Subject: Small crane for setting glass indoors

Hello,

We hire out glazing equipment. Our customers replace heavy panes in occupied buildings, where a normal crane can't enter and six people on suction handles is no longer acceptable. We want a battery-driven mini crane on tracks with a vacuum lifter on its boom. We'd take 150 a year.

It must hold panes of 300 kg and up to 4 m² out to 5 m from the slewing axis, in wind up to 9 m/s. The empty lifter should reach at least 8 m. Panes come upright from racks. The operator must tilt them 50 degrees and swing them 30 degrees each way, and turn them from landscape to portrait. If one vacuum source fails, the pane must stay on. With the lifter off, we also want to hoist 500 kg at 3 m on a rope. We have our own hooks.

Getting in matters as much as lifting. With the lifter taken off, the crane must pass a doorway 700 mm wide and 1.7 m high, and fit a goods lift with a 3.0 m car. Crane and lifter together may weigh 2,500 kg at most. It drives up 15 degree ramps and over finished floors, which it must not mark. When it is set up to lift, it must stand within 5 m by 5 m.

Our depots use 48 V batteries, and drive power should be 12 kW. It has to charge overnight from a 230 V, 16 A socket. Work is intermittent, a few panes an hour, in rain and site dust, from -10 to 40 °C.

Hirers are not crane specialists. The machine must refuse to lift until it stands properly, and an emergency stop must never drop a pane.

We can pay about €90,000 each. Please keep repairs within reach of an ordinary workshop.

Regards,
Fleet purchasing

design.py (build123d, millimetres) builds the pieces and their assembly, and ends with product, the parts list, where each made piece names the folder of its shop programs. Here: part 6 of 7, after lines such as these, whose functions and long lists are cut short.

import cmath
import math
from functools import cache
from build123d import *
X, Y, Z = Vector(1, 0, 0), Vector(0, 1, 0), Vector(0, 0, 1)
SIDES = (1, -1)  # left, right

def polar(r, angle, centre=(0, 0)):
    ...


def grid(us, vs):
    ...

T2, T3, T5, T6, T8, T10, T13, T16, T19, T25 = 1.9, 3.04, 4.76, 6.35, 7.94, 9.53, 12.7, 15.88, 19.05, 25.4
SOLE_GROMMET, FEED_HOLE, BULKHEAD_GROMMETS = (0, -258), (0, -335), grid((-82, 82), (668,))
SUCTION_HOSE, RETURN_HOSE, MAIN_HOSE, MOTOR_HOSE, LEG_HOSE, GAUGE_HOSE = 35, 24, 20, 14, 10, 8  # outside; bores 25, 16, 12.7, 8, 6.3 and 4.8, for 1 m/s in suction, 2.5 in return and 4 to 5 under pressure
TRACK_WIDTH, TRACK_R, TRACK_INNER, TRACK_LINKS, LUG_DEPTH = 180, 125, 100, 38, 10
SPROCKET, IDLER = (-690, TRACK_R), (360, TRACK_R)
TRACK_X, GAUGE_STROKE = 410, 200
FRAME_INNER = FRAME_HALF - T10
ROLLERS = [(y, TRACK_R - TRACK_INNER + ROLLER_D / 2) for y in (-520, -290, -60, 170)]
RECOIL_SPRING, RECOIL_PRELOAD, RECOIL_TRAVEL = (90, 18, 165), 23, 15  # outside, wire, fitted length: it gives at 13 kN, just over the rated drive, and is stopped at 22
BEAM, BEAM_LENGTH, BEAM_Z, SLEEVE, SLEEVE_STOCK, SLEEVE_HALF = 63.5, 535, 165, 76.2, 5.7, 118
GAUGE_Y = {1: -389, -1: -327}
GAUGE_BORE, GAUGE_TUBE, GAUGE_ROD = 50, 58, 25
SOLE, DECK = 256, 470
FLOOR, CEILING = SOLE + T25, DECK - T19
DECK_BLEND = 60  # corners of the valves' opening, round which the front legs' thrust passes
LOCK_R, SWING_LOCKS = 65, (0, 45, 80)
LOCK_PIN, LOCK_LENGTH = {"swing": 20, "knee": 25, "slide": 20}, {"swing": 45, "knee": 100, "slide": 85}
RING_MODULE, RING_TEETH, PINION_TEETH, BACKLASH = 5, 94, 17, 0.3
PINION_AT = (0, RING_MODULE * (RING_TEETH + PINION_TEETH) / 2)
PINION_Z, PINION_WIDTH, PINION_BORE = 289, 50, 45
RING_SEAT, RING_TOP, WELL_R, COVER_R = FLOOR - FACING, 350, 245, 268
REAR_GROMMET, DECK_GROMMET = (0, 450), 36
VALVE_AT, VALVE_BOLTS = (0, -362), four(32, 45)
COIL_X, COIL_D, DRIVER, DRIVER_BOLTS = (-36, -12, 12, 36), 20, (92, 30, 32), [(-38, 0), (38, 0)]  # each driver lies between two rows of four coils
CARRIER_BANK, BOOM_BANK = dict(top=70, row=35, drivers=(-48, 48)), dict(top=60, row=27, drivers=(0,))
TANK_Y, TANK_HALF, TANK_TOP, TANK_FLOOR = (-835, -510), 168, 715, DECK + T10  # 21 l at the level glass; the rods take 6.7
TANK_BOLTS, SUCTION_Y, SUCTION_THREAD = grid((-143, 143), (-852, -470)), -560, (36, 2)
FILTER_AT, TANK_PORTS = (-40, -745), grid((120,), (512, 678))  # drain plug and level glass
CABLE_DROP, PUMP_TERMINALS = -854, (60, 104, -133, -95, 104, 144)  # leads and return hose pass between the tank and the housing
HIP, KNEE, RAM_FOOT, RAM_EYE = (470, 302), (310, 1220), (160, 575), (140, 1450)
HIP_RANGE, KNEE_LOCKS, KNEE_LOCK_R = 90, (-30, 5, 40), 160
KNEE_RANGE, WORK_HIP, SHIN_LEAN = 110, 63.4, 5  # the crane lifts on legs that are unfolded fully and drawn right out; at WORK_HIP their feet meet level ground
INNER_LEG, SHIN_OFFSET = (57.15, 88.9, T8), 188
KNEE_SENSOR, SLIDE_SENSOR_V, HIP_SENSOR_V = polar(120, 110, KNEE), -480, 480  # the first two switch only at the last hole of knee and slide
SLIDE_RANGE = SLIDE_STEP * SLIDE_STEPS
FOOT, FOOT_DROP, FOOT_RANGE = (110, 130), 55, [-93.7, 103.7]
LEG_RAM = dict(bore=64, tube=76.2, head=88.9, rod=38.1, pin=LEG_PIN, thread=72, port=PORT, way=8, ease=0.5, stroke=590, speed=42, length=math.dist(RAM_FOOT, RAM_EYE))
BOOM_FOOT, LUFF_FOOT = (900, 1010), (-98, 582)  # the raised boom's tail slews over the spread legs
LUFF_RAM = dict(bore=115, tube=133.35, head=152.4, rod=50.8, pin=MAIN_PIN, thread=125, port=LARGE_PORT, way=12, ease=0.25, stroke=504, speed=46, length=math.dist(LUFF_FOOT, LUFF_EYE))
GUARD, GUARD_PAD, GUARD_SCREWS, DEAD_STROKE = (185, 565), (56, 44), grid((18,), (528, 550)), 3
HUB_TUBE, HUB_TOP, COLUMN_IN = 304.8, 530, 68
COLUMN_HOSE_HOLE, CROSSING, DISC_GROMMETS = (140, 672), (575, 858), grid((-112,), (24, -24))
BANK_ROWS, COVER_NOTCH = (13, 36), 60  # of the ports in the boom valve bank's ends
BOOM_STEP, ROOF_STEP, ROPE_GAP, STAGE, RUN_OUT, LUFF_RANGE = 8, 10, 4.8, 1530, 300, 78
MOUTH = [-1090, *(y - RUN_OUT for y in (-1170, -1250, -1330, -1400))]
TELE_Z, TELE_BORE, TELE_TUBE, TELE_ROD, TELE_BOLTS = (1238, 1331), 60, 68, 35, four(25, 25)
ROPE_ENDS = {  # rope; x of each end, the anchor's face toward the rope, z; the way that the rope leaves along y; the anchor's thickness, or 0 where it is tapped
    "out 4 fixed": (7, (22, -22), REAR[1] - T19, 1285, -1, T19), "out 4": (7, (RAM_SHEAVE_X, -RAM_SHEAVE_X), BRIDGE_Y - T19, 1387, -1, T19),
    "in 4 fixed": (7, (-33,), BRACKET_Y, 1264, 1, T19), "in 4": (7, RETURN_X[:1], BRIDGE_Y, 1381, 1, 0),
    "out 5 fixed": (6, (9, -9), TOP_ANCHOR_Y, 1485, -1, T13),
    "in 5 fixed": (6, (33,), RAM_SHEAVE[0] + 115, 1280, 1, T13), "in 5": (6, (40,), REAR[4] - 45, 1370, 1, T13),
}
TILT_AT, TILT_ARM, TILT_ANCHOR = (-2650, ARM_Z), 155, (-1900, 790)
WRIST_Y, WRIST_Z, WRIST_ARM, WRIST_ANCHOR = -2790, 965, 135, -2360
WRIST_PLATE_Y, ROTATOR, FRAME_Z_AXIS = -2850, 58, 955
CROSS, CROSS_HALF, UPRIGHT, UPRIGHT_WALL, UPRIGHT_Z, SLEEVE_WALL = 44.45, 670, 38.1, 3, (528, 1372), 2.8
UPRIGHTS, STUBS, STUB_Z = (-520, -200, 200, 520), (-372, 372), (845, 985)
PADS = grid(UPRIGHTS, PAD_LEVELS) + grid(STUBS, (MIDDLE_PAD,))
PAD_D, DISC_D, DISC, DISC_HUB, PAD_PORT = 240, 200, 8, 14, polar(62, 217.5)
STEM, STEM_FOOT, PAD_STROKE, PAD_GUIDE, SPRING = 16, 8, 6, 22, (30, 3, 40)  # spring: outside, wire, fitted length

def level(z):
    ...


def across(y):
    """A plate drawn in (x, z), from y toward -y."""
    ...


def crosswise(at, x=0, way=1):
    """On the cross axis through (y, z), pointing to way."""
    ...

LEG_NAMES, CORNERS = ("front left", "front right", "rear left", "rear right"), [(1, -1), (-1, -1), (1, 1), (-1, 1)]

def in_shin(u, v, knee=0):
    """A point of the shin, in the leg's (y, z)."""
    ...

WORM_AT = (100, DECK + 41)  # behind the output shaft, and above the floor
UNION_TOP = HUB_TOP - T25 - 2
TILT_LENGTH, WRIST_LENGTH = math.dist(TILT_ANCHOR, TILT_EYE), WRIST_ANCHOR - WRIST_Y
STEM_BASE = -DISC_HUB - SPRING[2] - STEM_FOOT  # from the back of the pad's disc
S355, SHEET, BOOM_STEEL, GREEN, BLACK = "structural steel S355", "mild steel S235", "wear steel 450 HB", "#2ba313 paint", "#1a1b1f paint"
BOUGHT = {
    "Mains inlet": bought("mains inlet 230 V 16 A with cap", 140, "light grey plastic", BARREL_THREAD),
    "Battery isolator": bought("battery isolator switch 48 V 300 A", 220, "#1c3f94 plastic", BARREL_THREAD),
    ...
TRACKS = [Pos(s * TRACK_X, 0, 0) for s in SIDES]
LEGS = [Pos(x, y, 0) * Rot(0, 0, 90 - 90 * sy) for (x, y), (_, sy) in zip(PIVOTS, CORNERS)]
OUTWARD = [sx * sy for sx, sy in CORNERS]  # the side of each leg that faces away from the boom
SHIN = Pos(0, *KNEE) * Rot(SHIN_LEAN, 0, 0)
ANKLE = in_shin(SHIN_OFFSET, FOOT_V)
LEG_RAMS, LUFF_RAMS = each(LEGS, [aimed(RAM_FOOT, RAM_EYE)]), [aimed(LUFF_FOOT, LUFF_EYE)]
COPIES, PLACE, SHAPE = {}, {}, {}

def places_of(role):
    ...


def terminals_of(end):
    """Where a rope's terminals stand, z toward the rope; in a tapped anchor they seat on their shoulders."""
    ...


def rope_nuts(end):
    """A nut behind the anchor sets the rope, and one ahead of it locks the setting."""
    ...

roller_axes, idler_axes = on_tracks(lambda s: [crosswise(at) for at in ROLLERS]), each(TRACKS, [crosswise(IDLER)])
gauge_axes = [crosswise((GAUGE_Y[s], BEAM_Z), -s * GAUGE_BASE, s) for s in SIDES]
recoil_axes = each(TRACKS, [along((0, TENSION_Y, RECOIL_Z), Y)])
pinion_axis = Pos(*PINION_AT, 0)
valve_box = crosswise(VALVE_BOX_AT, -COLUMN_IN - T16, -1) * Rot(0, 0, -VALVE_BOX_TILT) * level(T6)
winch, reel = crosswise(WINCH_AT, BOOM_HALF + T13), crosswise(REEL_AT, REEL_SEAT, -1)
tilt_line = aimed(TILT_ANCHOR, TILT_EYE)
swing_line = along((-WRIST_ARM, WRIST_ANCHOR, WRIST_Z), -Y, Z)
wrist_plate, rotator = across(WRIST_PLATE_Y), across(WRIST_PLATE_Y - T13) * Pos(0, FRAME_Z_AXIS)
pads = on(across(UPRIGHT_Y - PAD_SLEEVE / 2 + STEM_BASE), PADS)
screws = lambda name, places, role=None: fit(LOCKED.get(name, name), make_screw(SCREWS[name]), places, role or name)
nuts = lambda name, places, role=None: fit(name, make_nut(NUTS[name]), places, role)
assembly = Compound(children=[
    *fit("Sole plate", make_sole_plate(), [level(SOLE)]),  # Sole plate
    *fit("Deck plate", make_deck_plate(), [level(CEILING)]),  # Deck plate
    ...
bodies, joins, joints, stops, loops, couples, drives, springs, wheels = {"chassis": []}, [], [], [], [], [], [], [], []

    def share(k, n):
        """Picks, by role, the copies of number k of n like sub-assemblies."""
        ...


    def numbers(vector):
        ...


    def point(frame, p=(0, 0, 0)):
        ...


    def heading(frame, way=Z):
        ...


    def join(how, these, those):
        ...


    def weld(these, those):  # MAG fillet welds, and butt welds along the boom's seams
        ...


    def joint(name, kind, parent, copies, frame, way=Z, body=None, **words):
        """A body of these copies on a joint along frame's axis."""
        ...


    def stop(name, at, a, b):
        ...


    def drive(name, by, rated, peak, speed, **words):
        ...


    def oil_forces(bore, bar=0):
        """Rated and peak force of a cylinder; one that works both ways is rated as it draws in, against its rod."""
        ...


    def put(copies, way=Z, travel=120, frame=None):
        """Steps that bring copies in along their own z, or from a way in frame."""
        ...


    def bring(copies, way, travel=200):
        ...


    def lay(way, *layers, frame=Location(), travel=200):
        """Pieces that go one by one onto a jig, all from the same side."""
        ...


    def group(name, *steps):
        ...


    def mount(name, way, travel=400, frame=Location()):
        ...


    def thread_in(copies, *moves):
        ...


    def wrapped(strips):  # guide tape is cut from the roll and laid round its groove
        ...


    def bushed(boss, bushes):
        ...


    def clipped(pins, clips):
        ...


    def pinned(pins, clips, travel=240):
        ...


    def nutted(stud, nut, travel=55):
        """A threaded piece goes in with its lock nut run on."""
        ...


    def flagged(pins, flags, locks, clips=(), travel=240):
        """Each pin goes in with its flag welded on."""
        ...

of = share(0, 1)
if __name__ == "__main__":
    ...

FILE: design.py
    def cylinder(name, kind, ram, part, frame, parent, child, swing):
        """A welded hydraulic cylinder between two bodies; gives the steps that build it aside."""
        own = lambda *roles: part(*(role.replace("*", kind).replace("+", kind.lower()) for role in roles))
        cap, barrel, head, gland, piston, bar, end = own("* cylinder cap", "* cylinder barrel", "* cylinder head", "* cylinder gland", "* piston", "* piston rod", "* rod end")
        pad, guard, screwed = (part(role) if ram is LEG_RAM else [] for role in ("Guard pad", "Leg cylinder guard", "ram guard screws"))
        weld([cap], own("+ foot boss") + [barrel])
        weld([barrel], [head] + pad)
        weld([end], own("+ eye boss"))
        joint(f"{name} barrel", "hinge", parent, [cap, barrel, head, gland, *pad, *guard, *screwed, *own("+ foot boss", "+ foot bushes", "* gland seal", "* rod strip", "* rod seal", "* wiper", "+ valve", "+ elbow")], frame, X, range=swing)
        joint(f"{name} rod", "slide", f"{name} barrel", [piston, bar, end, *own("+ piston screw", "* piston seal", "* piston strip", "* piston O-ring", "+ eye boss", "+ eye bushes")], frame, range=[-DEAD_STROKE, ram["stroke"]])
        loops.append({"between": [f"{name} rod", child], "at": point(frame, (0, 0, ram["length"])), "axis": heading(frame, X)})
        drive(f"{name} rod", [barrel, piston], *oil_forces(ram["bore"]), ram["speed"])
        return (group(f"{name} barrel", lay(Z, own("+ foot boss"), [cap, barrel, head], frame=frame), put(pad), put(guard, -Y), put(screwed), bushed(own("+ foot boss"), own("+ foot bushes")))
                + group(f"{name} eye", put([end]), put(own("+ eye boss"), Z, 80, frame), bushed(own("+ eye boss"), own("+ eye bushes")))
                + group(f"{name} rod", put([piston]), put(own("* piston O-ring")), put([bar]), put(own("+ piston screw")), put(own("* piston seal"), -Z), wrapped(own("* piston strip")))
                + group(f"{name} gland", put([gland]), put(own("* gland seal"), -Z), wrapped(own("* rod strip")), put(own("* rod seal")), put(own("* wiper")))
                + group(name, mount(f"{name} barrel", Z), mount(f"{name} rod", Z, ram["length"], frame), mount(f"{name} gland", Z, 200, frame), mount(f"{name} eye", Z, 80, frame), put(own("+ valve", "+ elbow"))))

    def wheel(name, parent, frame, rim, axle, inners, outers, rings, seals):
        """A roller or idler on two bearings, greased and sealed, built aside."""
        joint(name, "hinge", parent, rim + outers + seals, frame)
        join("press", rim[:1], outers + seals)
        join("press", axle, inners + rings)
        return group(name, lay(Z, rim[:2], axle, frame=frame), put(rim[2:], -Z), *(put([inner, outer], travel=60) for inner, outer in zip(inners, outers)), put(rings, travel=40), put(seals, travel=30))

    def track(k):
        part, s, name = share(k, 2), SIDES[k], ("left", "right")[k]
        frame, yoke, out, plates = f"{name} track frame", f"{name} yoke", X * s, part("Outer frame plate") + of(f"{name.title()} frame plate")
        rails, lugs, pins, pin_clips, axis = [part("Idler rail")[j::2] for j in (k, 1 - k)], part("Gauge lug"), part("gauge pins"), part("gauge clips"), recoil_axes[k]
        weld(plates, part("Frame top", "Tension plate", "Gauge beam"))
        weld(plates[:1], rails[0] + lugs[2:])
        weld(plates[1:], rails[1])
        weld([of("Keel plate")[1 - k]], lugs[:2])
        weld(part("Tension plate"), part("Stop tube"))
        weld(part("Idler hub"), part("Idler wheel"))
        joint(f"{name} gauge", "slide", "chassis", plates + lugs[2:] + pins[1:] + pin_clips[1:] + part("Frame top", "Tension plate", "Stop tube", "Recoil spring", "Tie bolt", "Idler rail", "Gauge beam", "Roller axle", "Bearing inner",
              "Roller seal ring", "outer roller screws", "inner roller screws", "Travel motor", "Motor screw", "Frame cover", "frame screws", "Rubber track"), gauge_axes[k], body=frame, range=[-GAUGE_STROKE, 0])
        joint(f"{name} gauge cylinder", "hinge", "chassis", part("Gauge cylinder"), gauge_axes[k], Y, range=[-1, 1])
        joint(f"{name} gauge rod", "slide", f"{name} gauge cylinder", part("Gauge rod"), gauge_axes[k], range=[-GAUGE_STROKE, 0])
        loops.append({"between": [f"{name} gauge rod", frame], "at": point(PLACE[pins[1]]), "axis": numbers(Z)})
        joint(f"{name} recoil", "slide", frame, part("Yoke bar", "Yoke bridge", "Yoke screw", "Axle set screw", "Idler axle", "Idler bearing inner", "Idler seal ring", "Tension rod", "Tension nut", "Spring seat"),
              axis, -Z, yoke, range=[0, RECOIL_TRAVEL])
        springs.append({"copy": part("Recoil spring")[0], "from": [frame, point(axis)], "to": [yoke, point(axis, (0, 0, RECOIL_SPRING[2]))]})
        stop(f"{name} recoil", 0, *part("Spring seat"), part("Tie bolt")[0])
        stop(f"{name} recoil", RECOIL_TRAVEL, *part("Spring seat", "Stop tube"))
        joint(f"{name} sprocket", "hinge", frame, part("Travel hub", "Sprocket", "Sprocket screw"), TRACKS[k] * crosswise(SPROCKET))
        for at in (-GAUGE_STROKE, 0):
            stop(f"{name} gauge", at, *part("Gauge rod", "Gauge cylinder"))
        drive(f"{name} gauge", part("Gauge cylinder", "Gauge rod"), *oil_forces(GAUGE_BORE, GAUGE_ROD), 40)
        drive(f"{name} sprocket", part("Travel motor", "Travel hub"), 650, 800, 325)
        couples.append({"follows": f"{name} idler", "drive": f"{name} sprocket", "between": part("Idler wheel")[:1] + part("Sprocket"), "belt": part("Rubber track")[0]})
        wheels.append([f"{name} sprocket", *part("Sprocket")])
        aside = wheel(f"{name} idler", yoke, idler_axes[k], part("Idler hub", "Idler wheel"), *map(part, ("Idler axle", "Idler bearing inner", "Idler bearing outer", "Idler seal ring", "Idler seal")))
        rollers = []
        for j in range(len(ROLLERS)):
            one = share(k * len(ROLLERS) + j, 2 * len(ROLLERS))
            aside += wheel(f"{name} roller {j + 1}", frame, PLACE[one("Roller")[0]], *map(one, ("Roller", "Roller axle", "Bearing inner", "Bearing outer", "Roller seal ring", "Roller seal")))
            rollers += mount(f"{name} roller {j + 1}", -Z, 150) + put(one("outer roller screws", "inner roller screws"))
        aside += group(yoke, mount(f"{name} idler", Z), put(part("Yoke bar")[:1]), put(part("Yoke bar")[1:], -Z), put(part("Yoke bridge")), put(part("Yoke screw", "Axle set screw")), put(part("Tension rod"), -Z, 40),
                       *(put([nut], -Z, 80) for nut in part("Tension nut")[::-1]))
        aside += group(f"{name} motor", put(part("Travel motor", "Travel hub")))
        aside += group(frame, lay(-out, plates[:1], rails[0], lugs[2:], part("Frame top", "Tension plate", "Gauge beam"), travel=BEAM_LENGTH), put(part("Stop tube"), travel=500), lay(-out, plates[1:], travel=BEAM_LENGTH),
                       bring(rails[1], Y, 250), put(part("Recoil spring"), travel=550), bring(part("Spring seat"), -Z), put(part("Tie bolt"), travel=450), rollers,
                       mount(yoke, Y), mount(f"{name} motor", out), put(part("Motor screw")), bring(part("Sprocket"), out), put(part("Sprocket screw", "Frame cover")), put(part("frame screws")))
        ram = put(part("Gauge cylinder", "Gauge rod"), travel=320) + thread_in(pins[:1], (0, 0, 52), (-150 * s, 0, 0)) + clipped(pins[:1], pin_clips[:1])
        return aside, ram, mount(frame, out, BEAM_LENGTH) + pinned(pins[1:], pin_clips[1:], 80) + [{"put": part("Rubber track"), "in_place": "threaded"}]  # levered on over the slackened idler

    PULLED = {lock: length + 5 for lock, length in LOCK_LENGTH.items()}
    LOCK_SLIDE, NEXT_HOLE = {"swing": "swing lock", "knee": "knee lock.slide", "slide": "slide lock"}, KNEE_LOCKS[2] - KNEE_LOCKS[1]

    def swung(name, swing=SWING_LOCKS[1]):
        return {f"{name} swing lock": PULLED["swing"], f"{name} swing": swing}

    def leg(k):
        part, frame, name = share(k, 4), LEGS[k], LEG_NAMES[k]
        bracket, thigh, shin, inner, ram = (f"{name} {link}" for link in ("bracket", "thigh", "shin", "inner leg", "cylinder"))
        pins = list(zip(*(part(f"bracket {what}", f"thigh {what}") for what in ("pins", "flags", "flag screws", "clips"))))
        pin_in = lambda k: flagged(*([copy] for copy in pins[k]))  # hip, cylinder's foot, knee, cylinder's eye
        ears, cheeks = part("Lower ear", "Upper ear"), part("Thigh plate")
        weld(ears, part("Bracket plate", "swing boss"))
        weld([part("Bracket plate")[OUTWARD[k] < 0]], part("Bracket rib"))
        weld(cheeks, part("Thigh back", "Thigh front", "Thigh cap", "Stop bar", "thigh boss"))
        weld([cheeks[OUTWARD[k] < 0]], part("Lock ring", "Thigh rib"))
        weld(part("Shin back"), part("Shin strap")[:1])
        weld(part("Shin front"), part("Shin strap")[1:] + part("Leg handle"))
        weld(part("Shin plate"), part("Shin front", "Shin back", "shin boss"))
        weld(part("Foot plate"), part("Foot lug"))
        pulled = lambda lock: {f"{name} {LOCK_SLIDE[lock]}": PULLED[lock]}
        locked = lambda lock, link, first={}: dict(after=first | pulled(lock), holds_by=part(f"{lock} lock") + link)
        spread = swung(name)
        unfolded = spread | pulled("knee") | {f"{name} knee": KNEE_RANGE}
        joint(f"{name} swing", "hinge", "chassis", ears + part("Bracket plate", "Bracket rib", "swing boss", "swing bushes", "Swing stop screw", "bracket pins", "bracket flags", "bracket flag screws", "bracket clips"), frame, Z * -OUTWARD[k], bracket,
              range=[0, SWING_LOCKS[-1]], **locked("swing", of("Deck plate")))
        joint(f"{name} hip", "hinge", bracket, cheeks + part("Thigh back", "Thigh front", "Thigh cap", "Stop bar", "Lock ring", "Thigh rib", "knee sensor", "knee sensor nut", "hip sensor", "hip sensor screws", "thigh boss", "thigh bushes",
              "thigh pins", "thigh flags", "thigh flag screws", "thigh clips"), frame * crosswise(HIP), -Z, thigh, range=[0, HIP_RANGE],
              after=swung(name, SWING_LOCKS[-1]))  # at a narrower swing the knee is unfolded first, so that the foot passes over the spread track
        joint(f"{name} knee", "hinge", thigh, part("Shin plate", "Shin front", "Shin back", "Shin strap", "Leg handle", "slide sensor", "slide sensor nut", "shin boss", "shin bushes"), frame * crosswise(KNEE), body=shin, range=[0, KNEE_RANGE], **locked("knee", part("Shin plate")[:1], spread))
        joint(f"{name} slide", "slide", shin, part("Inner leg", "Slide stop screw"), frame * SHIN * Pos(0, SHIN_OFFSET, 0), -Z, inner, range=[0, SLIDE_RANGE], **locked("slide", part("Inner leg"), unfolded))
        joint(f"{name} foot", "hinge", inner, part("Foot plate", "Foot lug", "ankle pin", "ankle clip"), frame * crosswise(ANKLE), range=FOOT_RANGE, after=unfolded, holds_by="load")  # hangs free until the ground sets it
        for lock, link in (("swing", bracket), ("slide", shin)):
            joint(f"{name} {lock} lock", "slide", link, part(f"{lock} lock"), PLACE[part(f"{lock} lock")[0]], range=[0, PULLED[lock]], comes_out=True)
        joint(f"{name} knee lock", "turn-slide", thigh, part("knee lock"), frame * crosswise(KNEE, 0, OUTWARD[k]), range={"slide": [0, PULLED["knee"]], "turn": sorted([0, OUTWARD[k] * NEXT_HOLE])},
              after=pulled("knee"), comes_out=True, holds_by=part("knee lock") + [cheeks[OUTWARD[k] < 0]])  # drawn out of the middle hole, and put into the upper one
        for at in (0, SWING_LOCKS[-1]):
            stop(f"{name} swing", at, *part("Swing stop screw"), *of("Sole plate"))
        for at in (0, SLIDE_RANGE):
            stop(f"{name} slide", at, *part("Slide stop screw", "Shin back"))
        for at in FOOT_RANGE:
            stop(f"{name} foot", at, *part("Foot plate", "Inner leg"))
        stop(f"{name} knee", 0, part("Stop bar")[0], *part("Shin back"))
        stop(f"{name} knee", KNEE_RANGE, part("Stop bar")[1], part("Shin plate")[0])
        plates = lambda role, *between: lay(X, part(role)[1:], *between, part(role)[:1], frame=frame)
        sensed = lambda lock: nutted(*part(f"{lock} sensor", f"{lock} sensor nut"))
        first = (group(bracket, lay(Z, part("swing boss"), ears, frame=frame), put(part("Bracket plate")[:1]), put(part("Bracket plate")[1:], -Z), put(part("Bracket rib"), Y), bushed(part("swing boss"), part("swing bushes")))
                 + mount(bracket, (OUTWARD[k], 1, 0), 600, frame) + flagged(part("Swing pin"), part("Swing flag"), part("swing flag screw")) + sensed("swing") + put(part("Swing stop screw", "swing lock")))
        aside = cylinder(ram, "Leg", LEG_RAM, part, LEG_RAMS[k], bracket, thigh, [-89, 1])
        aside += group(f"{name} foot", lay(Z, part("Foot plate", "Foot lug")))
        aside += group(shin, plates("Shin plate", part("Shin front", "Shin back", "shin boss")), put(part("Shin strap", "Leg handle")), bushed(part("shin boss"), part("shin bushes")), put(part("Inner leg"), -Z, 800), put(part("Slide stop screw")),
                       put(part("slide lock")), mount(f"{name} foot", -Z, 100), pinned(part("ankle pin"), part("ankle clip")))
        aside += group(thigh, plates("Thigh plate", part("Thigh back", "Thigh front", "Thigh cap", "Stop bar", "thigh boss")), put(part("Lock ring")), put(part("Thigh rib"), Y), bushed(part("thigh boss"), part("thigh bushes")),
                       put(part("hip sensor")), put(part("hip sensor screws")))
        aside += group(f"{name} leg", mount(thigh, Z), mount(shin, Y, 400, frame), pin_in(2), put(part("knee lock")), sensed("knee"), sensed("slide"), mount(ram, -Y, 400, frame), pin_in(3))
        return first, aside + thread_in([f"@{name} leg"], (0, 60 * CORNERS[k][1], 0), (0, 0, 250), (400 * CORNERS[k][0], 0, 0)) + pin_in(0) + pin_in(1)

    tracks, legs = [track(k) for k in range(2)], [leg(k) for k in range(4)]
    stage = lambda plans, k: [step for plan in plans for step in plan[k]]

    # ------------------------------------------------------------ chassis and housing
    webs = of("Skirt", "Cross web", "Front web", "Rear web", "Tail plate")
    weld(of("Sole plate", "Deck plate"), webs + of("Housing bulkhead"))
    weld(of("Keel plate"), of("Sole plate", "Keel sleeve"))
    weld(of("Housing frame"), of("Housing bulkhead", "Battery shelf", "Belly plate", "Front frame"))
    weld(of("Tank base", "Tank shell"), of("Tank end"))
    weld(of("Tank base", "Filler pad"), of("Tank shell"))
    weld(of("Tank base"), of("Tank baffle"))
    join("press", of("Traction battery"), of("Terminal boot"))
    join("press", of("Electrics tray"), of("tray standoffs"))
    for wall, role in (("Deck plate", "Deck grommet"), ("Sole plate", "sole grommet"), ("Housing bulkhead", "bulkhead grommets")):
        join("press", of(wall), of(role))  # all grommets are pushed in by hand and held by their ribs
    join("press", of("Socket cover"), of("Earth stud"))
    chassis = (lay(Z, of("Sole plate"), webs, of("Deck plate")) + lay(-Z, of("Keel plate"), [lug for k in (0, 1) for lug in share(k, 2)("Gauge lug")[:2]]) + bring(of("Keel sleeve"), X, 400)
               + lay(-Y, of("Housing bulkhead", "Battery shelf", "Belly plate", "Front frame")) + put(of("Housing frame")[:1]) + put(of("Housing frame")[1:], -Z))
    power = (put(of("Deck grommet", "sole grommet", "bulkhead grommets"), travel=25) + thread_in(of("Carrier valve bank"), (0, -DECK_BLEND, 0), (0, 0, 300)) + put(of("Power pack"), travel=300)
             + put(of("pump screws", "carrier drivers")) + put(of("carrier driver screws"))
             + put(of("shelf lug"), travel=30) + put(of("earth screw"), travel=30) + put(of("Traction battery", "Charger"), travel=520) + put(of("Battery screw", "charger screws", "Terminal boot"), travel=200)
             + group("tray", put(of("Electrics tray")), put(of("tray standoffs"), -Z), put(of("Motor controller", "Contactor", "Converter", "carrier receiver", "carrier board")), put(of("tray unit screws", "carrier board screws")))
             + mount("tray", Z, 200) + put(of("tray screws"), travel=12)
             + group("tank", lay(Z, of("Tank base", "Tank baffle", "Tank shell", "Tank end"), travel=300), put(of("Filler pad")), put(of("Return filter", "Suction union", "Drain plug", "Level glass"), travel=220))
             + mount("tank", Z, 300) + put(of("Tank screw", "Valve hatch"), travel=300) + put(of("hatch screws")))
    covers = (group("hood", put(of("Hood")), put(of("carrier key", "carrier stop", "carrier aerial", "Limiter display")), put(of("display screws", "hood nuts"))) + mount("hood", (0, -1, 1), 80)
              + put(of("Side cover")[:1]) + put(of("Side cover")[1:], -Z) + put(of("Service cover"))
              + group("socket cover", put(of("Socket cover")), put(of("Earth stud"), -Z), put(of("Mains inlet", "Battery isolator", "cover lug")), put(of("front nuts", "earth nut"))) + mount("socket cover", -Y) + put(of("side screws", "front screws", "hood screws")))

    # ------------------------------------------------------------ slewing gear and column
    legs_to = lambda values: {f"{name} {axis}": value for name in LEG_NAMES for axis, value in values.items()}
    pins_over = {f"{name} knee lock.turn": out * NEXT_HOLE for name, out in zip(LEG_NAMES, OUTWARD)}
    lowered = {"hip": WORK_HIP, "foot": WORK_HIP - KNEE_RANGE}
    standing = legs_to({"swing": SWING_LOCKS[1], "knee": KNEE_RANGE, "slide": SLIDE_RANGE} | lowered) | pins_over
    weld(of("Column hub"), of("Column flange", "Column disc"))
    weld(of("Column plate"), of("Column disc", "Column web", "Upper column web", "column boss"))
    weld(of("Column plate")[1:], of("Valve plate"))
    weld(of("Valve cover"), of("Valve cover end", "Cover hinge"))
    join("press", of("Column disc"), of("Union bush", "column plug", "disc grommets"))
    join("press", of("Sole plate"), of("Ring dowel"))
    join("press", of("Deck plate"), of("Reducer dowel"))
    join("press", of("Column plate")[:1], of("column grommets")[:1])
    join("press", of("Column plate")[1:], of("column grommets")[1:])
    # The tail clears the legs' cylinders all round from a hip angle of 60 degrees; an inclinometer on each thigh reports it, and the limiter shuts the slew valve until all four have passed it and the boom is up 15 degrees.
    joint("slew", "hinge", "chassis", of("Slewing ring gear", "column screws", "Rotary union sleeve", "Union screw", "Column flange", "Column hub", "Column disc", "Column plate", "Column web", "Upper column web", "column boss", "column bushes", "column grommets",
          "Valve plate", "Boom valve bank", "Valve screw", "Valve cover", "Valve cover end", "valve cover screws", "Cover hinge", "boom driver", "boom driver screws", "Union bush", "column plug", "disc grommets",
          "Luff pin", "luff flag", "luff flag screw", "luff clip"), level(RING_TOP), body="column", after=standing | {"luff": 15})
    joint("slew pinion", "hinge", "chassis", of("Slew shaft", "Slew pinion", "Pinion washer", "Pinion screw"), pinion_axis * level(PINION_Z))
    couples.append({"follows": "slew pinion", "drive": "slew", "ratio": -RING_TEETH / PINION_TEETH, "between": of("Slew pinion", "Slewing ring gear")})
    drive("slew", of("Slew reducer", "Slew shaft"), 3300, 3700, 9)

    def column_screw(screw):
        """In from the side, over the deck; the rear ones go down ahead of the reducer."""
        x, y, _ = PLACE[screw].position
        dodge = [(0, 0, 52), (0, -18, 0), (0, 0, 113)] if y > PINION_AT[1] - 95 else [(0, 0, 165)]
        return thread_in([screw], *dodge, (math.copysign(400, x), 0, 0))

    column = (group("valve cover", lay(Z, of("Valve cover", "Valve cover end"), frame=valve_box), put(of("Cover hinge")))
              + group("column", lay(Z, of("Column flange", "Column hub", "Column disc")), lay(X, of("Column plate")[1:], of("Column web", "Upper column web", "column boss"), of("Column plate")[:1]), put(of("Valve plate")),
                      bushed(of("column boss"), of("column bushes")), put(of("column grommets", "disc grommets", "Union bush", "column plug"), travel=35), put(of("Boom valve bank")), put(of("Valve screw", "boom driver"), travel=60), put(of("boom driver screws")),
                      mount("valve cover", Z, 200, valve_box), put(of("valve cover screws")))
              + put(of("Ring dowel", "Reducer dowel"), travel=40) + put(of("Slewing ring inner", "Slewing ring gear"), travel=250) + put(of("Rotary union stem", "Rotary union sleeve"), travel=300) + put(of("Ring screw", "union base screws"))
              + group("slew drive", put(of("Slew reducer", "Slew shaft")), put(of("Slew pinion"), -Z), put(of("Pinion washer")), put(of("Pinion screw")))
              + mount("slew drive", Z, 300) + put(of("Reducer screw")) + thread_in(["@column"], (0, 0, 5), (0, -23.5, 0), (0, 0, 400)) + [step for screw in of("column screws") for step in column_screw(screw)] + put(of("Union screw"), travel=60)
              + bring(of("Deck cover")[:1], X) + bring(of("Deck cover")[1:], -X) + put(of("deck screws"), travel=40))

    # ------------------------------------------------------------ boom
    halves = lambda kind, k: of(f"{kind} {k} left", f"{kind} {k} right")
    shell = lambda k: bring(halves("Section", k)[:1], X) + bring(halves("Section", k)[1:], -X)
    collar = lambda k: bring(halves("Collar", k)[:1], X) + bring(halves("Collar", k)[1:], -X)
    roof_pads = lambda k: [] if k == 1 else of("Thick wear pad") if k == 5 else share(k - 2, 3)("Wear pad")
    keel_pads, mouth, guide = of("Wide keel pad", "Narrow keel pad"), [share(k, 4) for k in range(4)], [share(k, 4) for k in range(4)]
    roof = lambda k, role: share(k - 1, 2)(role) if k < 3 else []
    guide_parts = lambda k: guide[k - 1]("Guide base", "Guide post", "Guide plate", "guide screws")
    tail, loop = lambda k, role: share(k - 2, 4)(role) if k > 1 else [], lambda k: of("Cable loop")[k - 1:k]
    at_mouth = lambda k: (halves("Collar", k) + [keel_pads[k - 1]] + mouth[k - 1]("Pad keeper", "Keeper screw", "Side button", "Side screw", "Side nut")
                          + roof(k, "Roof button") + roof(k, "Roof screw") + roof(k, "Roof nut") + guide_parts(k) + loop(k))
    tube_of = lambda k: halves("Section", k) + tail(k, "Pad shim") + tail(k, "Side pad") + roof_pads(k) + (at_mouth(k) if k < 5 else []) + (of(f"Bulkhead {k}") if k < 4 else [])
    for k in range(1, 6):
        weld(*([half] for half in halves("Section", k)))
        for j, half in enumerate(halves("Section", k)):
            weld([half], (halves("Collar", k)[j:j + 1] if k < 5 else []) + (of(f"Bulkhead {k}") if k < 4 else []))
            join("press", [half], tail(k, "Side pad")[j:j + 1] + roof_pads(k)[j:j + 1])
        if k < 5:
            weld(*([half] for half in halves("Collar", k)))
            weld(halves("Collar", k)[1:], guide[k - 1]("Guide base") + loop(k))
            for button in mouth[k - 1]("Side button") + roof(k, "Roof button"):
                join("press", [halves("Section", k)[PLACE[button].position.X < 0]], [button])
    left, right = ([halves("Section", k)[j:j + 1] for k in range(1, 6)] for j in (0, 1))
    weld(left[0], of("Left foot cheek") + of("Sensor pad")[1:])
    weld(right[0], of("Right foot cheek") + of("Sensor pad")[:1])
    weld(halves("Collar", 1), of("First yoke"))
    weld(halves("Collar", 2), of("Second yoke"))
    weld(halves("Collar", 3), of("Top anchor", "Anchor gusset"))
    weld(of("Top anchor"), of("Anchor gusset"))
    weld(left[3] + right[3], of("Rope bridge"))
    weld(left[3], of("Stub doubler", "Stub axle"))
    weld(left[4], of("Wall anchor"))
    weld(left[4] + right[4], of("Tail anchor"))
    for j in (0, 1):
        weld(halves("Collar", 4)[j:j + 1], of("Rope lug")[j:j + 1])
        weld(halves("Section", 1)[j:j + 1], of("Lifting eye")[j:j + 1])
        weld(halves("Section", 5)[j:j + 1], of("Nose plate")[j:j + 1])
    weld(of("Nose plate"), of("Nose tube", "Nose cover"))
    weld(of("Nose plate")[1:], of("Hose bracket", "Nose loop"))
    weld(of("Reel shroud"), of("Reel face", "Reel strap"))
    join("press", of("Bulkhead 3"), of("Barrel guide"))
    join("press", of("Stub doubler"), of("Short keeper pin"))
    join("press", of("Rope lug"), of("Long keeper pin"))
    join("press", of("Nose tube")[:1], of("Tube plug"))  # knocked in and held by their ribs
    sheaves = [[*pair] for pair in zip(of("Large sheave", "Small sheave"), of("Long sheave bush", "Short sheave bush"))]
    for rim, bearing in sheaves:
        join("press", [rim], [bearing])
    sheave_on = lambda k, way=Z, travel=30: group(sheaves[k][0], put(sheaves[k][:1]), put(sheaves[k][1:], -Z, 30)) + mount(sheaves[k][0], way, travel, PLACE[sheaves[k][0]])
    guide_steps = lambda k: put(guide[k - 1]("Guide base") + loop(k)) + put(guide[k - 1]("Guide post")) + put(guide[k - 1]("Guide plate")) + put(guide[k - 1]("guide screws"))
    studs, stud_nuts = iter(of("Large rope terminal", "Rope terminal")), iter(of("Large rope nut", "Rope nut"))
    rope_end = {end: ([next(studs) for _ in terminals_of(end)], [next(stud_nuts) for _ in rope_nuts(end)]) for end in ROPE_ENDS}
    ends = lambda *names: [copy for end in names for part in rope_end[end] for copy in part]

    def anchored(end):
        stems, locks = rope_end[end]
        return [step for pair in zip(stems, locks[::2]) for step in nutted(*pair)] + put(locks[1::2], travel=30) if locks else put(stems, travel=60)

    def reached_in(end, k, *moves):
        """A terminal of a rope that already lies in the boom, with its lock nut run on."""
        stem, lock = rope_end[end][0][k], rope_end[end][1][2 * k]
        return nutted(stem, lock)[:1] + thread_in(["@" + stem], *moves)

    setting_nuts = lambda end: rope_end[end][1][1::2]
    hand_hole, over_bracket = (200, 0, 0), [(-8, 0, 40), (0, -600, 0)]
    tele_screws = [share(k, 2)("Cylinder screw") for k in (0, 1)]
    head_fixed = of("Adaptor cheek", "Adaptor plate", "Adaptor pin", "adaptor clips", "Bracket back", "Adaptor washer", "Adaptor bolt", "Gusset", "Strut", "Bracket foot", "Foot bolt", "Arm pad", "Arm", "Arm ear", "Actuator lug",
                    "tilt boss", "tilt bushes", "Box tray", "Left box side", "Right box side", "Box weld nut", "Box grommet", "Box lid", "lid screws", "Panel frame", "Switch panel", "panel screws", "Ready lamp", "Alarm lamp", "head stop", "Battery meter", "head key",
                    "Charging socket", "panel nuts", "Vacuum gauge", "Head battery", "Actuator driver", "Vacuum pump", "Vacuum valve", "head receiver", "Vacuum reservoir", "box unit screws", "box standoffs", "head board", "head board screws", "anchor pin", "anchor clip",
                    "Arm cap", "Lid gasket", "Power-fail alarm", "head aerial", "left nuts", "Fuse block")
    joint("luff", "hinge", "column", tube_of(1) + of("Left foot cheek", "Right foot cheek", "Boom hatch", "boom hatch screws", "Lifting eye", "First yoke", "Winch case", "Winch screw", "Reel spindle", "Reel face", "Reel shroud", "Reel strap", "reel screws", "Sensor pad",
          "Length reel", "Inclinometer", "Sensor screw", "Boom pin", "boom flags", "boom flag screws", "boom clips", "First telescope rod") + of("Rod screw")[:1], crosswise(BOOM_FOOT), -Z, "boom 1", range=[0, LUFF_RANGE], after=standing,
          holds_by="load")  # the oil in its cylinder moves it, and the counterbalance valve holds it
    riders = [of("First telescope cylinder", "Second telescope rod", "Rope bracket", "bracket screws", "Second yoke") + ends("out 4 fixed", "in 4 fixed") + of("Rod screw")[1:] + tele_screws[0],
              of("Second telescope cylinder", "ram clips", "Sheave guard", "guard screws", "Barrel guide", "Top anchor", "Anchor gusset") + ends("out 5 fixed", "in 5 fixed") + tele_screws[1],
              of("Stub doubler", "Stub axle", "return clip", "Short keeper pin", "Rope bridge", "Rope lug", "Long keeper pin", "Sheave pin", "sheave clip") + ends("out 4", "in 4"),
              of("Wall anchor", "Tail anchor", "Rope stop", "Nose plate", "Nose tube", "Tube plug", "Nose cover", "Work light", "light screws", "Over-hoist switch", "switch screws", "Hose bracket", "Nose loop", "Quick coupler",
                 "Nose pin", "nose clip") + ends("in 5") + head_fixed]
    for k, copies in enumerate(riders, 1):
        travel = [-RUN_OUT * (k == 1), STAGE - RUN_OUT * (k == 1)]
        joint(f"telescope {k}", "slide", f"boom {k}", tube_of(k + 1) + copies, across(MOUTH[k]) * Pos(0, TELE_Z[0]), body=f"boom {k + 1}", range=travel)
        if k < 3:
            ram = of(*(f"{('First', 'Second')[k - 1]} telescope {role}" for role in ("rod", "cylinder")))
            drive(f"telescope {k}", ram, *oil_forces(TELE_BORE, TELE_ROD), 150)
            for at in travel:
                stop(f"telescope {k}", at, *ram)
    # Oil reaches the second cylinder once the first has run out; wire ropes move the last two sections with it.
    couples.append({"follows": "telescope 3", "drive": "telescope 2", "ratio": 1, "cable": True})
    couples.append({"follows": "telescope 4", "drive": "telescope 3", "ratio": 1, "cable": True})
    for copies, link in zip(sheaves + [[copy] for copy in of("Nose sheave")], (3, 3, 3, 4, 4, 4, 5, 5)):
        joint(copies[0].lower().replace("-", " "), "hinge", f"boom {link}", copies, PLACE[copies[0]])
    joint("winch", "hinge", "boom 1", of("Winch drum"), winch)
    joint("hose reel", "hinge", "boom 1", of("Reel drum"), reel)
    drive("winch", of("Winch case", "Winch drum"), 840, 950, 360)
    keel_in = lambda k: bring([keel_pads[k - 1]], -Y, 80) + bring(mouth[k - 1]("Pad keeper"), -Y, 20) + put(mouth[k - 1]("Keeper screw"), travel=30)
    adjusters = lambda screws, locks: [step for pair in zip(screws, locks) for step in nutted(*pair)]
    mouth_in = lambda k: (adjusters(roof(k, "Roof screw"), roof(k, "Roof nut")) + adjusters(*map(mouth[k - 1], ("Side screw", "Side nut")))
                          + put(roof(k, "Roof button") + mouth[k - 1]("Side button"), -Z, 20) + keel_in(k))
    pads_in = lambda k: put(tail(k, "Pad shim")) + put(tail(k, "Side pad") + roof_pads(k)) + (mouth_in(k) if k < 5 else [])
    # The ropes are laid round their sheaves as the sections are nested, with one end loose; that end is made fast once both of its sections are in.
    boom = (cylinder("luff cylinder", "Luff", LUFF_RAM, of, LUFF_RAMS[0], "column", "boom 1", [-2, 8])
            + group("boom 5", shell(5), lay(-Y, of("Nose plate")), bring(of("Nose tube"), X), put(of("Nose cover"), -Z), put(of("Hose bracket", "Nose loop")), lay(Y, of("Wall anchor", "Tail anchor")), put(of("Rope stop")),
                    pads_in(5), put(of("Work light", "Quick coupler", "Tube plug", "Over-hoist switch")), put(of("light screws", "switch screws"), travel=20),
                    bring(of("Nose sheave")[:1], -Z), bring(of("Nose sheave")[1:], -Z), pinned(of("Nose pin"), of("nose clip")))
            + group("second cylinder", put(of("Second telescope cylinder", "Second telescope rod")), *map(sheave_on, range(3)), clipped(of("Second telescope cylinder") * 3, of("ram clips")),
                    bring(of("Sheave guard"), -Y), put(of("guard screws")), anchored("in 5 fixed"))
            + group("boom 4", shell(4), collar(4), bring(of("Rope bridge", "Stub doubler"), Y, 300), put(of("Stub axle"), travel=30), bring(of("Rope lug"), Z), guide_steps(4), pads_in(4),
                    anchored("out 4"), anchored("in 4"), sheave_on(5), clipped(of("Stub axle"), of("return clip")), put(of("Short keeper pin"), travel=30),
                    thread_in(["@second cylinder"], (0, 0, -35), (0, 2200, 0)))
            + group("boom 3", shell(3), collar(3), bring(of("Bulkhead 3"), Y), lay(Z, of("Top anchor", "Anchor gusset")), put(of("Barrel guide")), guide_steps(3), pads_in(3),
                    mount("boom 4", -Y, 2300), put(tele_screws[1]))
            + group("boom 2", shell(2), collar(2), bring(of("Bulkhead 2"), Y), bring(of("Second yoke"), -Z), guide_steps(2), pads_in(2), put(of("First telescope cylinder", "First telescope rod"), travel=2300), put(tele_screws[0]),
                    mount("boom 3", -Y, 2300), put(of("Rod screw")[1:]),
                    *(reached_in("out 4 fixed", k, (0, -310, 0), (42 - x, 0, 0), (0, 0, 60), hand_hole) for k, x in enumerate(ROPE_ENDS["out 4 fixed"][1])), put(setting_nuts("out 4 fixed"), travel=30),
                    thread_in(of("Rope bracket"), (0, -55, 0), (0, 0, -10), (0, -600, 0)), put(of("bracket screws"), travel=500),
                    reached_in("in 4 fixed", 0, (0, 45, 0), *over_bracket), thread_in(setting_nuts("in 4 fixed"), (0, -30, 0), *over_bracket))
            + group("reel cover", put(of("Reel face")), put(of("Reel shroud")), bring(of("Reel strap"), -Y))
            + group("boom", shell(1), collar(1), bring(of("Bulkhead 1"), Y), put(of("Left foot cheek", "Sensor pad")), put(of("Right foot cheek"), -Z), bring(of("Lifting eye"), Z), bring(of("First yoke"), -Z), guide_steps(1), pads_in(1),
                    mount("boom 2", -Y, 2300), put(of("Rod screw")[:1]),
                    reached_in("in 5", 0, (0, 0, -20), hand_hole), mount("boom 5", -Y, 2300), thread_in(setting_nuts("in 5"), (0, -22, 0), (0, 0, -10), hand_hole),  # the stud is guided into its anchor as the section comes home
                    *(reached_in("out 5 fixed", k, (0, -32, 0), (0, 0, 60)) for k in (0, 1)), put(setting_nuts("out 5 fixed"), travel=30), sheave_on(3, Y, 120), sheave_on(4, Y, 120),
                    pinned(of("Sheave pin"), of("sheave clip")), put(of("Long keeper pin"), travel=50), put(of("Boom hatch")), put(of("boom hatch screws")),
                    bring(of("Winch case", "Winch drum"), -Z, 260), put(of("Winch screw")),
                    put(of("Reel spindle", "Reel drum")), mount("reel cover", -X), put(of("reel screws", "Length reel", "Inclinometer")), put(of("Sensor screw")))
            + mount("luff cylinder", (0, -1, 2)) + flagged(*map(of, ("Luff pin", "luff flag", "luff flag screw", "luff clip")))
            + mount("boom", Z, 700) + flagged(*map(of, ("Boom pin", "boom flags", "boom flag screws", "boom clips"))))

    # ------------------------------------------------------------ vacuum head
    weld(of("Adaptor plate"), of("Adaptor cheek"))
    weld(of("Gusset", "Strut"), of("Bracket back", "Bracket foot"))
    weld(of("Gusset"), of("Strut"))
    weld(of("Arm"), of("Arm pad", "Arm ear", "Actuator lug", "Box tray"))
    weld(of("Arm ear"), of("tilt boss"))
    weld(of("Box tray"), of("Left box side", "Right box side"))
    box_nuts = {wall: [nut for nut in of("Box weld nut") if PLACE[nut].position.X * s > 0] for wall, s in zip(of("Left box side", "Right box side"), SIDES)}
    for wall in box_nuts:
        weld([wall], box_nuts[wall])
    weld(of("Yoke plate"), of("Yoke shelf"))
    weld(of("Yoke web"), of("Yoke plate", "Yoke shelf"))
    weld(of("Yoke plate")[1:], of("Swing stay"))
    weld(of("Wrist ear"), of("wrist boss", "Wrist plate"))
    weld(of("Hub plate"), of("Cross beam"))
    join("press", of("Box tray"), of("box standoffs", "Box grommet"))
    join("press", of("Arm"), of("Arm cap"))
    for upright, cap in zip(of("Upright")[1:], of("Tube cap")):
        join("press", [upright], [cap])  # knocked in and held by its ribs
    yoke_pins, yoke_clips, stay_pins, stay_clips = of("yoke pins"), of("yoke clips"), of("stay pins"), of("stay clips")
    joint("head tilt", "hinge", "boom 5", of("Yoke plate", "Yoke shelf", "Yoke web", "Swing stay", "yoke pins", "yoke clips") + stay_pins[:1] + stay_clips[:1], crosswise(TILT_AT), body="yoke", range=[-60, 60])
    joint("head swing", "hinge", "yoke", of("Wrist ear", "wrist boss", "wrist bushes", "Wrist plate", "Junction box", "Vacuum filter", "wrist unit screws", "Rotator case", "rotator screws") + stay_pins[1:] + stay_clips[1:],
          Pos(0, WRIST_Y, WRIST_Z), body="wrist", range=[-35, 35])
    joint("head rotation", "hinge", "wrist", of("Rotator ring", "Hub plate", "hub screws", "Cross beam", "Vacuum manifold", "manifold screws", "upright sleeves", "stub sleeves", "beam nuts", "beam screws", "beam stops", "stop nuts", "pad sleeve nuts", "Upright", "Stub upright",
          "upright stops", "Tube cap", "Pad sleeve", "pad sleeve screws", "Pad stem", "Stem seal", "Pad spring", "Pad washer", "pad screws"), rotator, body="pad frame", range=[-95, 95])
    for axis, line, length, parent, child, rating in (("tilt", tilt_line, TILT_LENGTH, "boom 5", "yoke", (1850, 1950, 3)), ("swing", swing_line, WRIST_LENGTH, "yoke", "wrist", (850, 900, 4))):
        case, bar = of(f"{axis.title()} actuator", f"{axis.title()} actuator rod")
        reach = {"tilt": 140, "swing": 85}[axis]
        joint(f"{axis} actuator", "hinge", parent, [case], line, X, range=[-8, 8])
        joint(f"{axis} rod", "slide", f"{axis} actuator", [bar], line, range=[-reach, reach])
        loops.append({"between": [f"{axis} rod", child], "at": point(line, (0, 0, length)), "axis": heading(line, X)})
        drive(f"head {axis}", [case, bar], *rating)
    drive("head rotation", of("Rotator case", "Rotator ring"), 600, 800, 9)
    pad_frame, columns = [], {x: [] for x in UPRIGHTS + STUBS}
    for k, (x, z) in enumerate(PADS):
        part, name = share(k, len(PADS)), f"pad {k + 1}"
        weld(part("Pad sleeve"), part("Pad stem", "pad sleeve nuts"))
        join("glue", part("Pad disc"), part("Suction cup"))
        join("press", part("Pad disc"), part("Pad guide"))
        joint(name, "slide", "pad frame", part("Pad disc", "Pad guide", "Suction cup", "Hose elbow"), pads[k], -Z, range=[0, PAD_STROKE])
        stop(name, 0, *part("Pad disc", "Pad washer"))
        stop(name, PAD_STROKE, *part("Pad guide", "Pad stem"))
        springs.append({"copy": part("Pad spring")[0], "from": ["pad frame", point(pads[k], (0, 0, STEM_BASE + STEM_FOOT))], "to": [name, point(pads[k], (0, 0, -DISC_HUB))]})
        pad_frame += group(f"{name} disc", put(part("Pad disc")), put(part("Pad guide"), -Z), put(part("Suction cup")))
        pad_frame += group(name, *(put(part(role)) for role in ("Pad sleeve", "pad sleeve nuts", "Pad stem", "Stem seal", "Pad spring")), mount(f"{name} disc", -Y),
                           *(put(part(role)) for role in ("Pad washer", "pad screws", "Hose elbow")))
        columns[x] += mount(name, Z if z > FRAME_Z_AXIS else -Z, 300) + put(part("pad sleeve screws"), travel=25)
    posts, sleeves = dict(zip(UPRIGHTS + STUBS, of("Upright", "Stub upright"))), dict(zip(UPRIGHTS + STUBS, of("upright sleeves", "stub sleeves")))
    for x, nut in zip(posts, of("beam nuts")):
        weld([sleeves[x]], [posts[x], nut])
        pad_frame += group(posts[x], put([posts[x]]), bring([sleeves[x]], Y), put([nut]), columns[x])
    pad_frame += group("pad frame", put(of("Cross beam")), put(of("Hub plate"), -Z), put(of("Vacuum manifold")), put(of("manifold screws")),
                       *(mount(posts[x], X * math.copysign(1, x), CROSS_HALF) for x in sorted(posts, key=abs)), put(of("beam screws", "beam stops", "upright stops"), travel=50),
                       thread_in(of("stop nuts")[::2], (12, 0, 0), (0, 0, -50)), thread_in(of("stop nuts")[1::2], (12, 0, 0), (0, 0, 50)), put(of("Tube cap"), travel=50))
    head = (pad_frame
            + group("wrist", put(of("Wrist plate")), lay(Y, of("Wrist ear")), put(of("wrist boss")), bushed(of("wrist boss"), of("wrist bushes")), put(of("Vacuum filter")), put(of("wrist unit screws")[2:]),
                    put(of("Rotator case", "Rotator ring")), put(of("rotator screws"), travel=40), mount("pad frame", -Y), put(of("hub screws"), travel=40))
            + group("yoke", lay(X, of("Yoke plate")[1:], of("Yoke shelf", "Yoke web"), of("Yoke plate")[:1]), bring(of("Swing stay"), -X))
            + group("adaptor", put(of("Adaptor plate")), bring(of("Adaptor cheek"), Y))
            + group("gusset bracket", put(of("Gusset")), lay(X, of("Bracket back", "Bracket foot", "Strut")))
            + [step for wall in box_nuts for step in group(wall, put([wall]), put(box_nuts[wall]))]
            + group("panel", put(of("Switch panel")), put(of("Ready lamp", "Alarm lamp", "head stop", "Battery meter", "head key", "Charging socket")), put(of("panel nuts")))
            + group("head", put(of("Arm")), put(of("Arm pad")), put(of("Arm ear", "Actuator lug")[::2]), put(of("Arm ear", "Actuator lug")[1::2], -Z), put(of("tilt boss")), bring(of("Box tray"), Y, 400),
                    *(mount(wall, X * s) for wall, s in zip(box_nuts, SIDES)), bushed(of("tilt boss"), of("tilt bushes")), put(of("box standoffs"), -Z), put(of("Box grommet", "Arm cap"), travel=20),
                    put(of("Power-fail alarm", "head aerial")), put(of("left nuts"), travel=30), put(of("Head battery", "Fuse block", "Actuator driver", "Vacuum pump", "Vacuum valve", "head receiver", "Vacuum reservoir", "head board"), travel=200),
                    put(of("box unit screws", "head board screws", "Vacuum gauge")), bring(of("Panel frame"), -X), mount("panel", -X), put(of("panel screws", "Lid gasket")), put(of("Box lid")), put(of("lid screws")), mount("gusset bracket", Z), put(of("Foot bolt")),
                    mount("yoke", -Y), pinned(yoke_pins[:1], yoke_clips[:1]), bring(of("Tilt actuator", "Tilt actuator rod"), -Z), pinned(of("anchor pin") + yoke_pins[1:2], of("anchor clip") + yoke_clips[1:2]),
                    mount("wrist", -Y), pinned(yoke_pins[2:], yoke_clips[2:]), bring(of("Swing actuator", "Swing actuator rod"), -X), pinned(stay_pins, stay_clips, 100), put(of("Junction box")), put(of("wrist unit screws")[:2], travel=40))
            + mount("adaptor", -Y) + pinned(of("Adaptor pin"), of("adaptor clips")) + mount("head", -Y, 800) + put(of("Adaptor washer")) + put(of("Adaptor bolt")))

    order = chassis + power + covers + stage(legs, 0) + column + boom + stage(legs, 1) + stage(tracks, 0) + stage(tracks, 1) + stage(tracks, 2) + head

    show = [
        {"move": {"left sprocket": 280, "right sprocket": 280}, "seconds": 0.8},
        {"move": legs_to({LOCK_SLIDE[lock]: out for lock, out in PULLED.items()}), "seconds": 0.2},
        {"move": legs_to({"swing": SWING_LOCKS[1]}) | pins_over, "seconds": 0.7},
        {"move": legs_to({"knee": KNEE_RANGE}), "seconds": 0.6},
        {"move": legs_to({"slide": SLIDE_RANGE}), "seconds": 0.4},
        {"move": legs_to(dict.fromkeys(LOCK_SLIDE.values(), 0)), "seconds": 0.2},
        {"move": legs_to(lowered), "seconds": 1},
        {"move": {"luff": 40, "head tilt": 40, "left gauge": -GAUGE_STROKE, "right gauge": -GAUGE_STROKE}, "seconds": 1},
        {"move": {"slew": 40, "telescope 1": STAGE - RUN_OUT, "head swing": -25}, "seconds": 1.5},
        {"move": {"telescope 2": 150, "head rotation": 90}, "seconds": 1},
    ]

    # ============================================================ hoses, ropes and wires
    # 48 V, 250 A: battery with its fuse > isolator > contactor > motor controller > pump motor. The charger feeds the battery from the 230 V inlet, whose earth goes to the shelf and to its own cover.
    # 24 V, 10 A: converter > key switch > carrier board > receiver on bus 0; limiter, both carrier drivers, slip ring and boom driver on bus 1. Board outputs: 0 the contactor, 5 the motor controller.
    # The stop button's two contacts lie in the contactor's coil lead and in the drivers' coil supply. Each driver feeds eight valve coils, 2 A each, and has twelve inputs for the limiter's sensors:
    # a carrier driver reads the swing, knee, slide and ground switches and the hip inclinometers of its two legs; the boom driver luff pressure, angle, length and over-hoist switch. It also feeds the work light.
    # Oil, 200 bar, 30 l/min: tank > pump > carrier valve bank > tracks, gauge, legs, slew, and through the rotary union > boom valve bank > luff, telescope, winch, reel.
    # Head, 24 V, 40 A: battery > fuse block > driver > tilt, swing and rotation, with their encoders in the same cables; key switch > stop button > the driver's contactor.
    # Head, 24 V, 10 A: fuse block > key switch > head board, fed ahead of the stop button so that the load stays held > both vacuum pumps, lamps, vacuum switches, receiver.
    # A release valve opens only while both its board output and the receiver's enable relay are on. The power-fail alarm has its own cell, and watches the supply and both vacuum switches.
    # The leads of both batteries and of the pump motor, and the earth wires, are single cores; every other cable has both leads in one sheath.
    cables = []
    HOSE, WIRE, RED, BLUE, EARTH, STEEL_ROPE = "black rubber", "black plastic", "red plastic", "#1456d8 plastic", "#9bb52a plastic", "steel"

    def cable(d, finish, *way):
        """way: a body, the points at which it carries the cable, the next body, and so on. A point may come with the cable's heading there."""
        marks = []
        for item in way:
            if isinstance(item, str):
                body = item
            else:
                marks.append((body, Vector(item[0]), item[1]) if len(item) == 2 else (body, Vector(item), None))
        chords = [(b[1] - a[1]).normalized() for a, b in zip(marks, marks[1:])]
        cables.append({"d": d, "finish": finish, "through": [[body, numbers(p), numbers(Vector(given or a + b).normalized())]
                                                             for (body, p, given), a, b in zip(marks, chords[:1] + chords, chords + chords[-1:])]})

    def via(frame, p, way=None):
        return (point(frame, p), heading(frame, way)) if way else point(frame, p)

    def on_copy(role, p, way=None, k=0):
        return via(PLACE[COPIES[role][k]], p, way)

    def round_sheave(x, centre, pitch, *angles, rise=0):
        """Round a pitch diameter; on a reel the radius rises with each turn."""
        turn = math.copysign(90, angles[1] - angles[0])
        return [((x, *polar(pitch / 2 + rise * (angle - angles[0]) / 360, angle, centre)), (0, *polar(1, angle + turn))) for angle in angles]

    valve_front, valve_rear = VALVE_AT[1] - 60, VALVE_AT[1] + 60
    cable(SUCTION_HOSE, HOSE, "chassis", (0, SUCTION_Y, DECK - 26), (0, SUCTION_Y, FLOOR + 130))
    cable(MAIN_HOSE, HOSE, "chassis", ((0, -500, 338), Y), ((0, valve_front, 338), Y))
    inlet = Vector(*FILTER_AT, TANK_TOP + T10 + 44) - Vector(68, 109).normalized() * 40
    cable(RETURN_HOSE, HOSE, "chassis", ((-84, valve_front, 336), -Y), ((-108, -560, 335), -Y), ((-108, CABLE_DROP + 75, 335), -Y), ((-108, CABLE_DROP, 410), Z), ((-108, CABLE_DROP, inlet.Z - 80), Z), (inlet, (68, 109, 0)))
    for k, s in enumerate(SIDES):
        name = ("left", "right")[k]
        for j in (0, 1):
            x = s * (55 + 16 * j)
            port = Vector(s * (TRACK_X - FRAME_INNER - 85), SPROCKET[0] - 10, TRACK_R - 26 + 24 * j)
            cable(MOTOR_HOSE, HOSE, "chassis", ((x, valve_front, 312), -Y), ((x, -575, 312), -Y), ((x, -620, 267), -Z), ((x - s * 6, -670, 217), -Y), ((x - s * 30, -750, 214 + 14 * j), -Y),
                  f"{name} track frame", (port + Vector(-s * 46, -46, 0), Y), (port, X * s))  # a bight that takes up the change of gauge
            x = s * (24 + 12 * j)
            cable(GAUGE_HOSE, HOSE, "chassis", ((x, valve_front, 296), -Y), ((x, -590, 296), -Y), ((x, -622, 264), -Z), ((x, -586, 228), Y), ((x, -520, 228), Y),
                  f"{name} gauge cylinder", ((s * (66 - 92 * (1 - j)), GAUGE_Y[s], BEAM_Z + GAUGE_TUBE / 2), (0, 1, -2)))
    for role, bank, body in (("carrier drivers", CARRIER_BANK, "chassis"), ("boom driver", BOOM_BANK, "column")):
        for driver in places_of(role):
            for x, s in grid(COIL_X, SIDES):
                cable(3, WIRE, body, via(driver, (x, 8 * s, DRIVER[2]), Z), via(driver, (x, s * (bank["row"] - COIL_D / 2), DRIVER[2] + 11), Y * s))
    for k, (sx, sy) in enumerate(CORNERS):  # the legs' hoses and sensor leads cross the swing axis, and slide in their grommets
        name, out, frame = LEG_NAMES[k], OUTWARD[k], LEGS[k]
        bracket, barrel = f"{name} bracket", f"{name} cylinder barrel"
        on_leg = lambda *points: [via(frame, (x * out, y, z)) for x, y, z in points]
        for j, s in enumerate((out, -out)):
            x, z = 241 - 12 * j, 395 + 12 * j + 12 * sy
            inside = [((sx * (62 + 12 * j + 12 * sy + 12), valve_rear, 340), Y), (sx * 112, -205, z)] + ([((sx * x, -60, z), Y), ((sx * x, 140, z), Y)] if sy > 0 else [(sx * 180, -168, z)])
            over = on_leg((0, -10, 512), (-46, 34, 555)) if j else on_leg((42, -10, 512), (56, 34, 555))
            cable(LEG_HOSE, HOSE, "chassis", *inside, ((sx * x, sy * 195, DECK - 10), Z), *on_leg((38 - 14 * j, -100, 508)), bracket, *over,
                  barrel, on_copy("leg valve", (64 * s, -16, 42), None, k), on_copy("leg valve", (26 * s, 0, 26), -X * s, k))
        cable(10, GREEN, barrel, on_copy("leg valve", (0, 20, 24), Y, k), on_copy("leg elbow", (0, -22, 17), Y, k))  # takes the rod side's oil, which also pilots the valve, on to the head
        lead = lambda role, way, sign=1: (Vector(on_copy(role, (0, 0, 39), None, k)) + Vector(heading(frame, way)) * 7, Vector(heading(frame, way)) * sign)
        inside = [(sx * 116, -300, 410), (sx * 112, -218, 440), (sx * 200, -140, 442), ((sx * 256, -50, 440), Y), ((sx * 256, 110, 436), Y)] if sy > 0 else [(sx * 123, -310, 400), (sx * 122, -224, 428), (sx * 180, -186, 426)]
        cable(6, WIRE, "chassis", on_copy("carrier drivers", (sx * DRIVER[0] / 2, 8 * sy, 20), X * sx, int(sx > 0)), *inside, ((sx * 235, sy * 205, DECK - 10), Z), *on_leg((-30, -120, 500)), lead("swing sensor", -Y, -1))
        cable(4, WIRE, "chassis", lead("swing sensor", Y), bracket, *on_leg((-24, 0, 530), (0, 22, 590)), barrel, on_copy("leg valve", (0, 0, 60), -Z, k))
        cable(5, WIRE, "chassis", lead("swing sensor", Y), bracket, *on_leg((-65, 65, 490), (-62, 130, 440), (-62, 370, 350), (-68, 455, 325)),
              f"{name} thigh", *on_leg((-62, 470, 410), (-53, 455, 560), (-52, 390, 960), (-54, 385, 1200), (-66, 345, 1305)), lead("knee sensor", Y, -1))
        cable(4, WIRE, f"{name} thigh", on_copy("hip sensor", (28, 0, 18), X, k), *on_leg((-22, 296, 975), (-53, 282, 1060), (-56, 240, 1240), (-72, 232, 1310)), lead("knee sensor", -Y, -1))
        cable(4, WIRE, f"{name} thigh", lead("knee sensor", -Z), *on_leg((-74, 280, 1275), (-64, KNEE[0], KNEE[1] + 10)),
              f"{name} shin", *on_leg((-58, *in_shin(60, -70)), (-52, *in_shin(170, -220)), (-62, *in_shin(SHIN_OFFSET, SLIDE_SENSOR_V + 70))), lead("slide sensor", Z, -1))
    for j in (0, 1):
        d = 18 * j
        cable(MOTOR_HOSE, HOSE, "chassis", ((24 + d, valve_rear, 340), Y), ((38 + d, -254, 385), (0.3, 0.3, 1)), ((80 + d, -196 - d / 4, 436), (1, 1.3, 0)), ((188 + d, -20, 436), Y), ((188 + d, 40, 434), Y), ((100 + d, 222, 425), (-1, 2, 0)), ((d + 2, 392, 402), (-1, 4, 0)),
              ((15 * j - 7.5, REAR_GROMMET[1], DECK - 15), Z), ((15 * j - 7.5, REAR_GROMMET[1], DECK), Z), ((52 + d / 2, 452 + d / 3, 556 - d), (1, -0.1, 0.3)), ((100 + 1.5 * d, *polar(27, 45 - 25 * j, (PINION_AT[1] + WORM_AT[0], WORM_AT[1]))), (0, *polar(-1, 45 - 25 * j))))
    bank_port = lambda end, y, row, way: via(valve_box, (80 * end, y, BANK_ROWS[row]), X * way)
    for j, s in enumerate(SIDES):  # feed and return: under the sole to the rotary union, and from its sleeve up to the boom's valves
        x, low, (u, v) = 11 * s, FLOOR - 3 * MAIN_HOSE, DISC_GROMMETS[j]
        cable(MAIN_HOSE, HOSE, "chassis", ((x, FEED_HOLE[1], FLOOR), -Z), ((x, FEED_HOLE[1] + 3 * MAIN_HOSE, low), Y), ((x, -3 * MAIN_HOSE, low), Y), ((x, 0, RING_SEAT), Z))
        cable(MAIN_HOSE, HOSE, "column", ((-44, v, 440), -X), ((u, v, 508), Z), ((u, v, 518), Z), ((-108 - 24 * j, v + 64, 582), (-0.3 * j, 1, 0.1)), bank_port(1, -13, j, -1))
    cable(8, WIRE, "chassis", on_copy("carrier drivers", (-24, 0, DRIVER[2]), Z, 1), (10, -335, 425), ((0, -268, 360), -Z), ((0, SOLE_GROMMET[1] - 8, 270), -Z), ((0, -238, 242), Y), ((0, -40, 242), Y), ((0, -15, 267), Z), ((0, -15, RING_SEAT), Z))
    cable(8, WIRE, "column", ((0, 10, UNION_TOP), Z), ((-6, 30, 560), (-0.3, 1, 1)), ((-COLUMN_IN - 8, *COLUMN_HOSE_HOLE), (-1, 0.5, 0.2)), via(valve_box, (110, 32, 48), (-1, -0.2, 0.7)), on_copy("boom driver", (DRIVER[0] / 2, 11, 20), -X))
    luff_valve = lambda p, way=None: on_copy("luff valve", p, way)
    for j in (0, 1):
        cable(MAIN_HOSE, HOSE, "column", bank_port(1, 13, j, 1), ((-106 - 24 * j, 110, 626), (0, -1, 0.25)), "luff cylinder barrel", luff_valve((-108 - 22 * j, 60 - 10 * j, -10 + 16 * j)), luff_valve((-30, 20 - 30 * j, 33), X))
    cable(5, WIRE, "column", on_copy("boom driver", (DRIVER[0] / 2, -11, 20), X), via(valve_box, (110, -4, 53), (1, 0.3, -0.4)), (-150, 150, 640), (-135, 60, 685), "luff cylinder barrel", luff_valve((-80, 30, 80)), luff_valve((-24, 0, 96)), luff_valve((0, 0, 74), -Z))
    cable(15, GREEN, "luff cylinder barrel", luff_valve((0, 40, 31), Y), on_copy("luff elbow", (0, -26, 21), Y))

    def up_column(y, row):
        """From the valve bank's rear end, turning up at once so that it slews clear of the tank."""
        rise = [via(valve_box, (-80 - (74 - y) * math.sin(a), 74 - (74 - y) * math.cos(a), BANK_ROWS[row]), (-math.cos(a), math.sin(a), 0)) for a in map(math.radians, (25, 58))]
        return ["column", bank_port(-1, y, row, -1), *rise]

    def from_driver(s):
        return ["column", on_copy("boom driver", (-DRIVER[0] / 2, 12 * s, 20), -X), via(valve_box, (-108, 14 * s + 6, 53), (-1, 0.3, -0.4))]

    def crossing(dy, dz):
        return [((x, CROSSING[0] + dy, CROSSING[1] + dz), X) for x in (-COLUMN_IN - 8, COLUMN_IN + 8)]

    pin_y, pin_z = BOOM_FOOT  # hoses pass the ends of the foot pin, where luffing only bends them
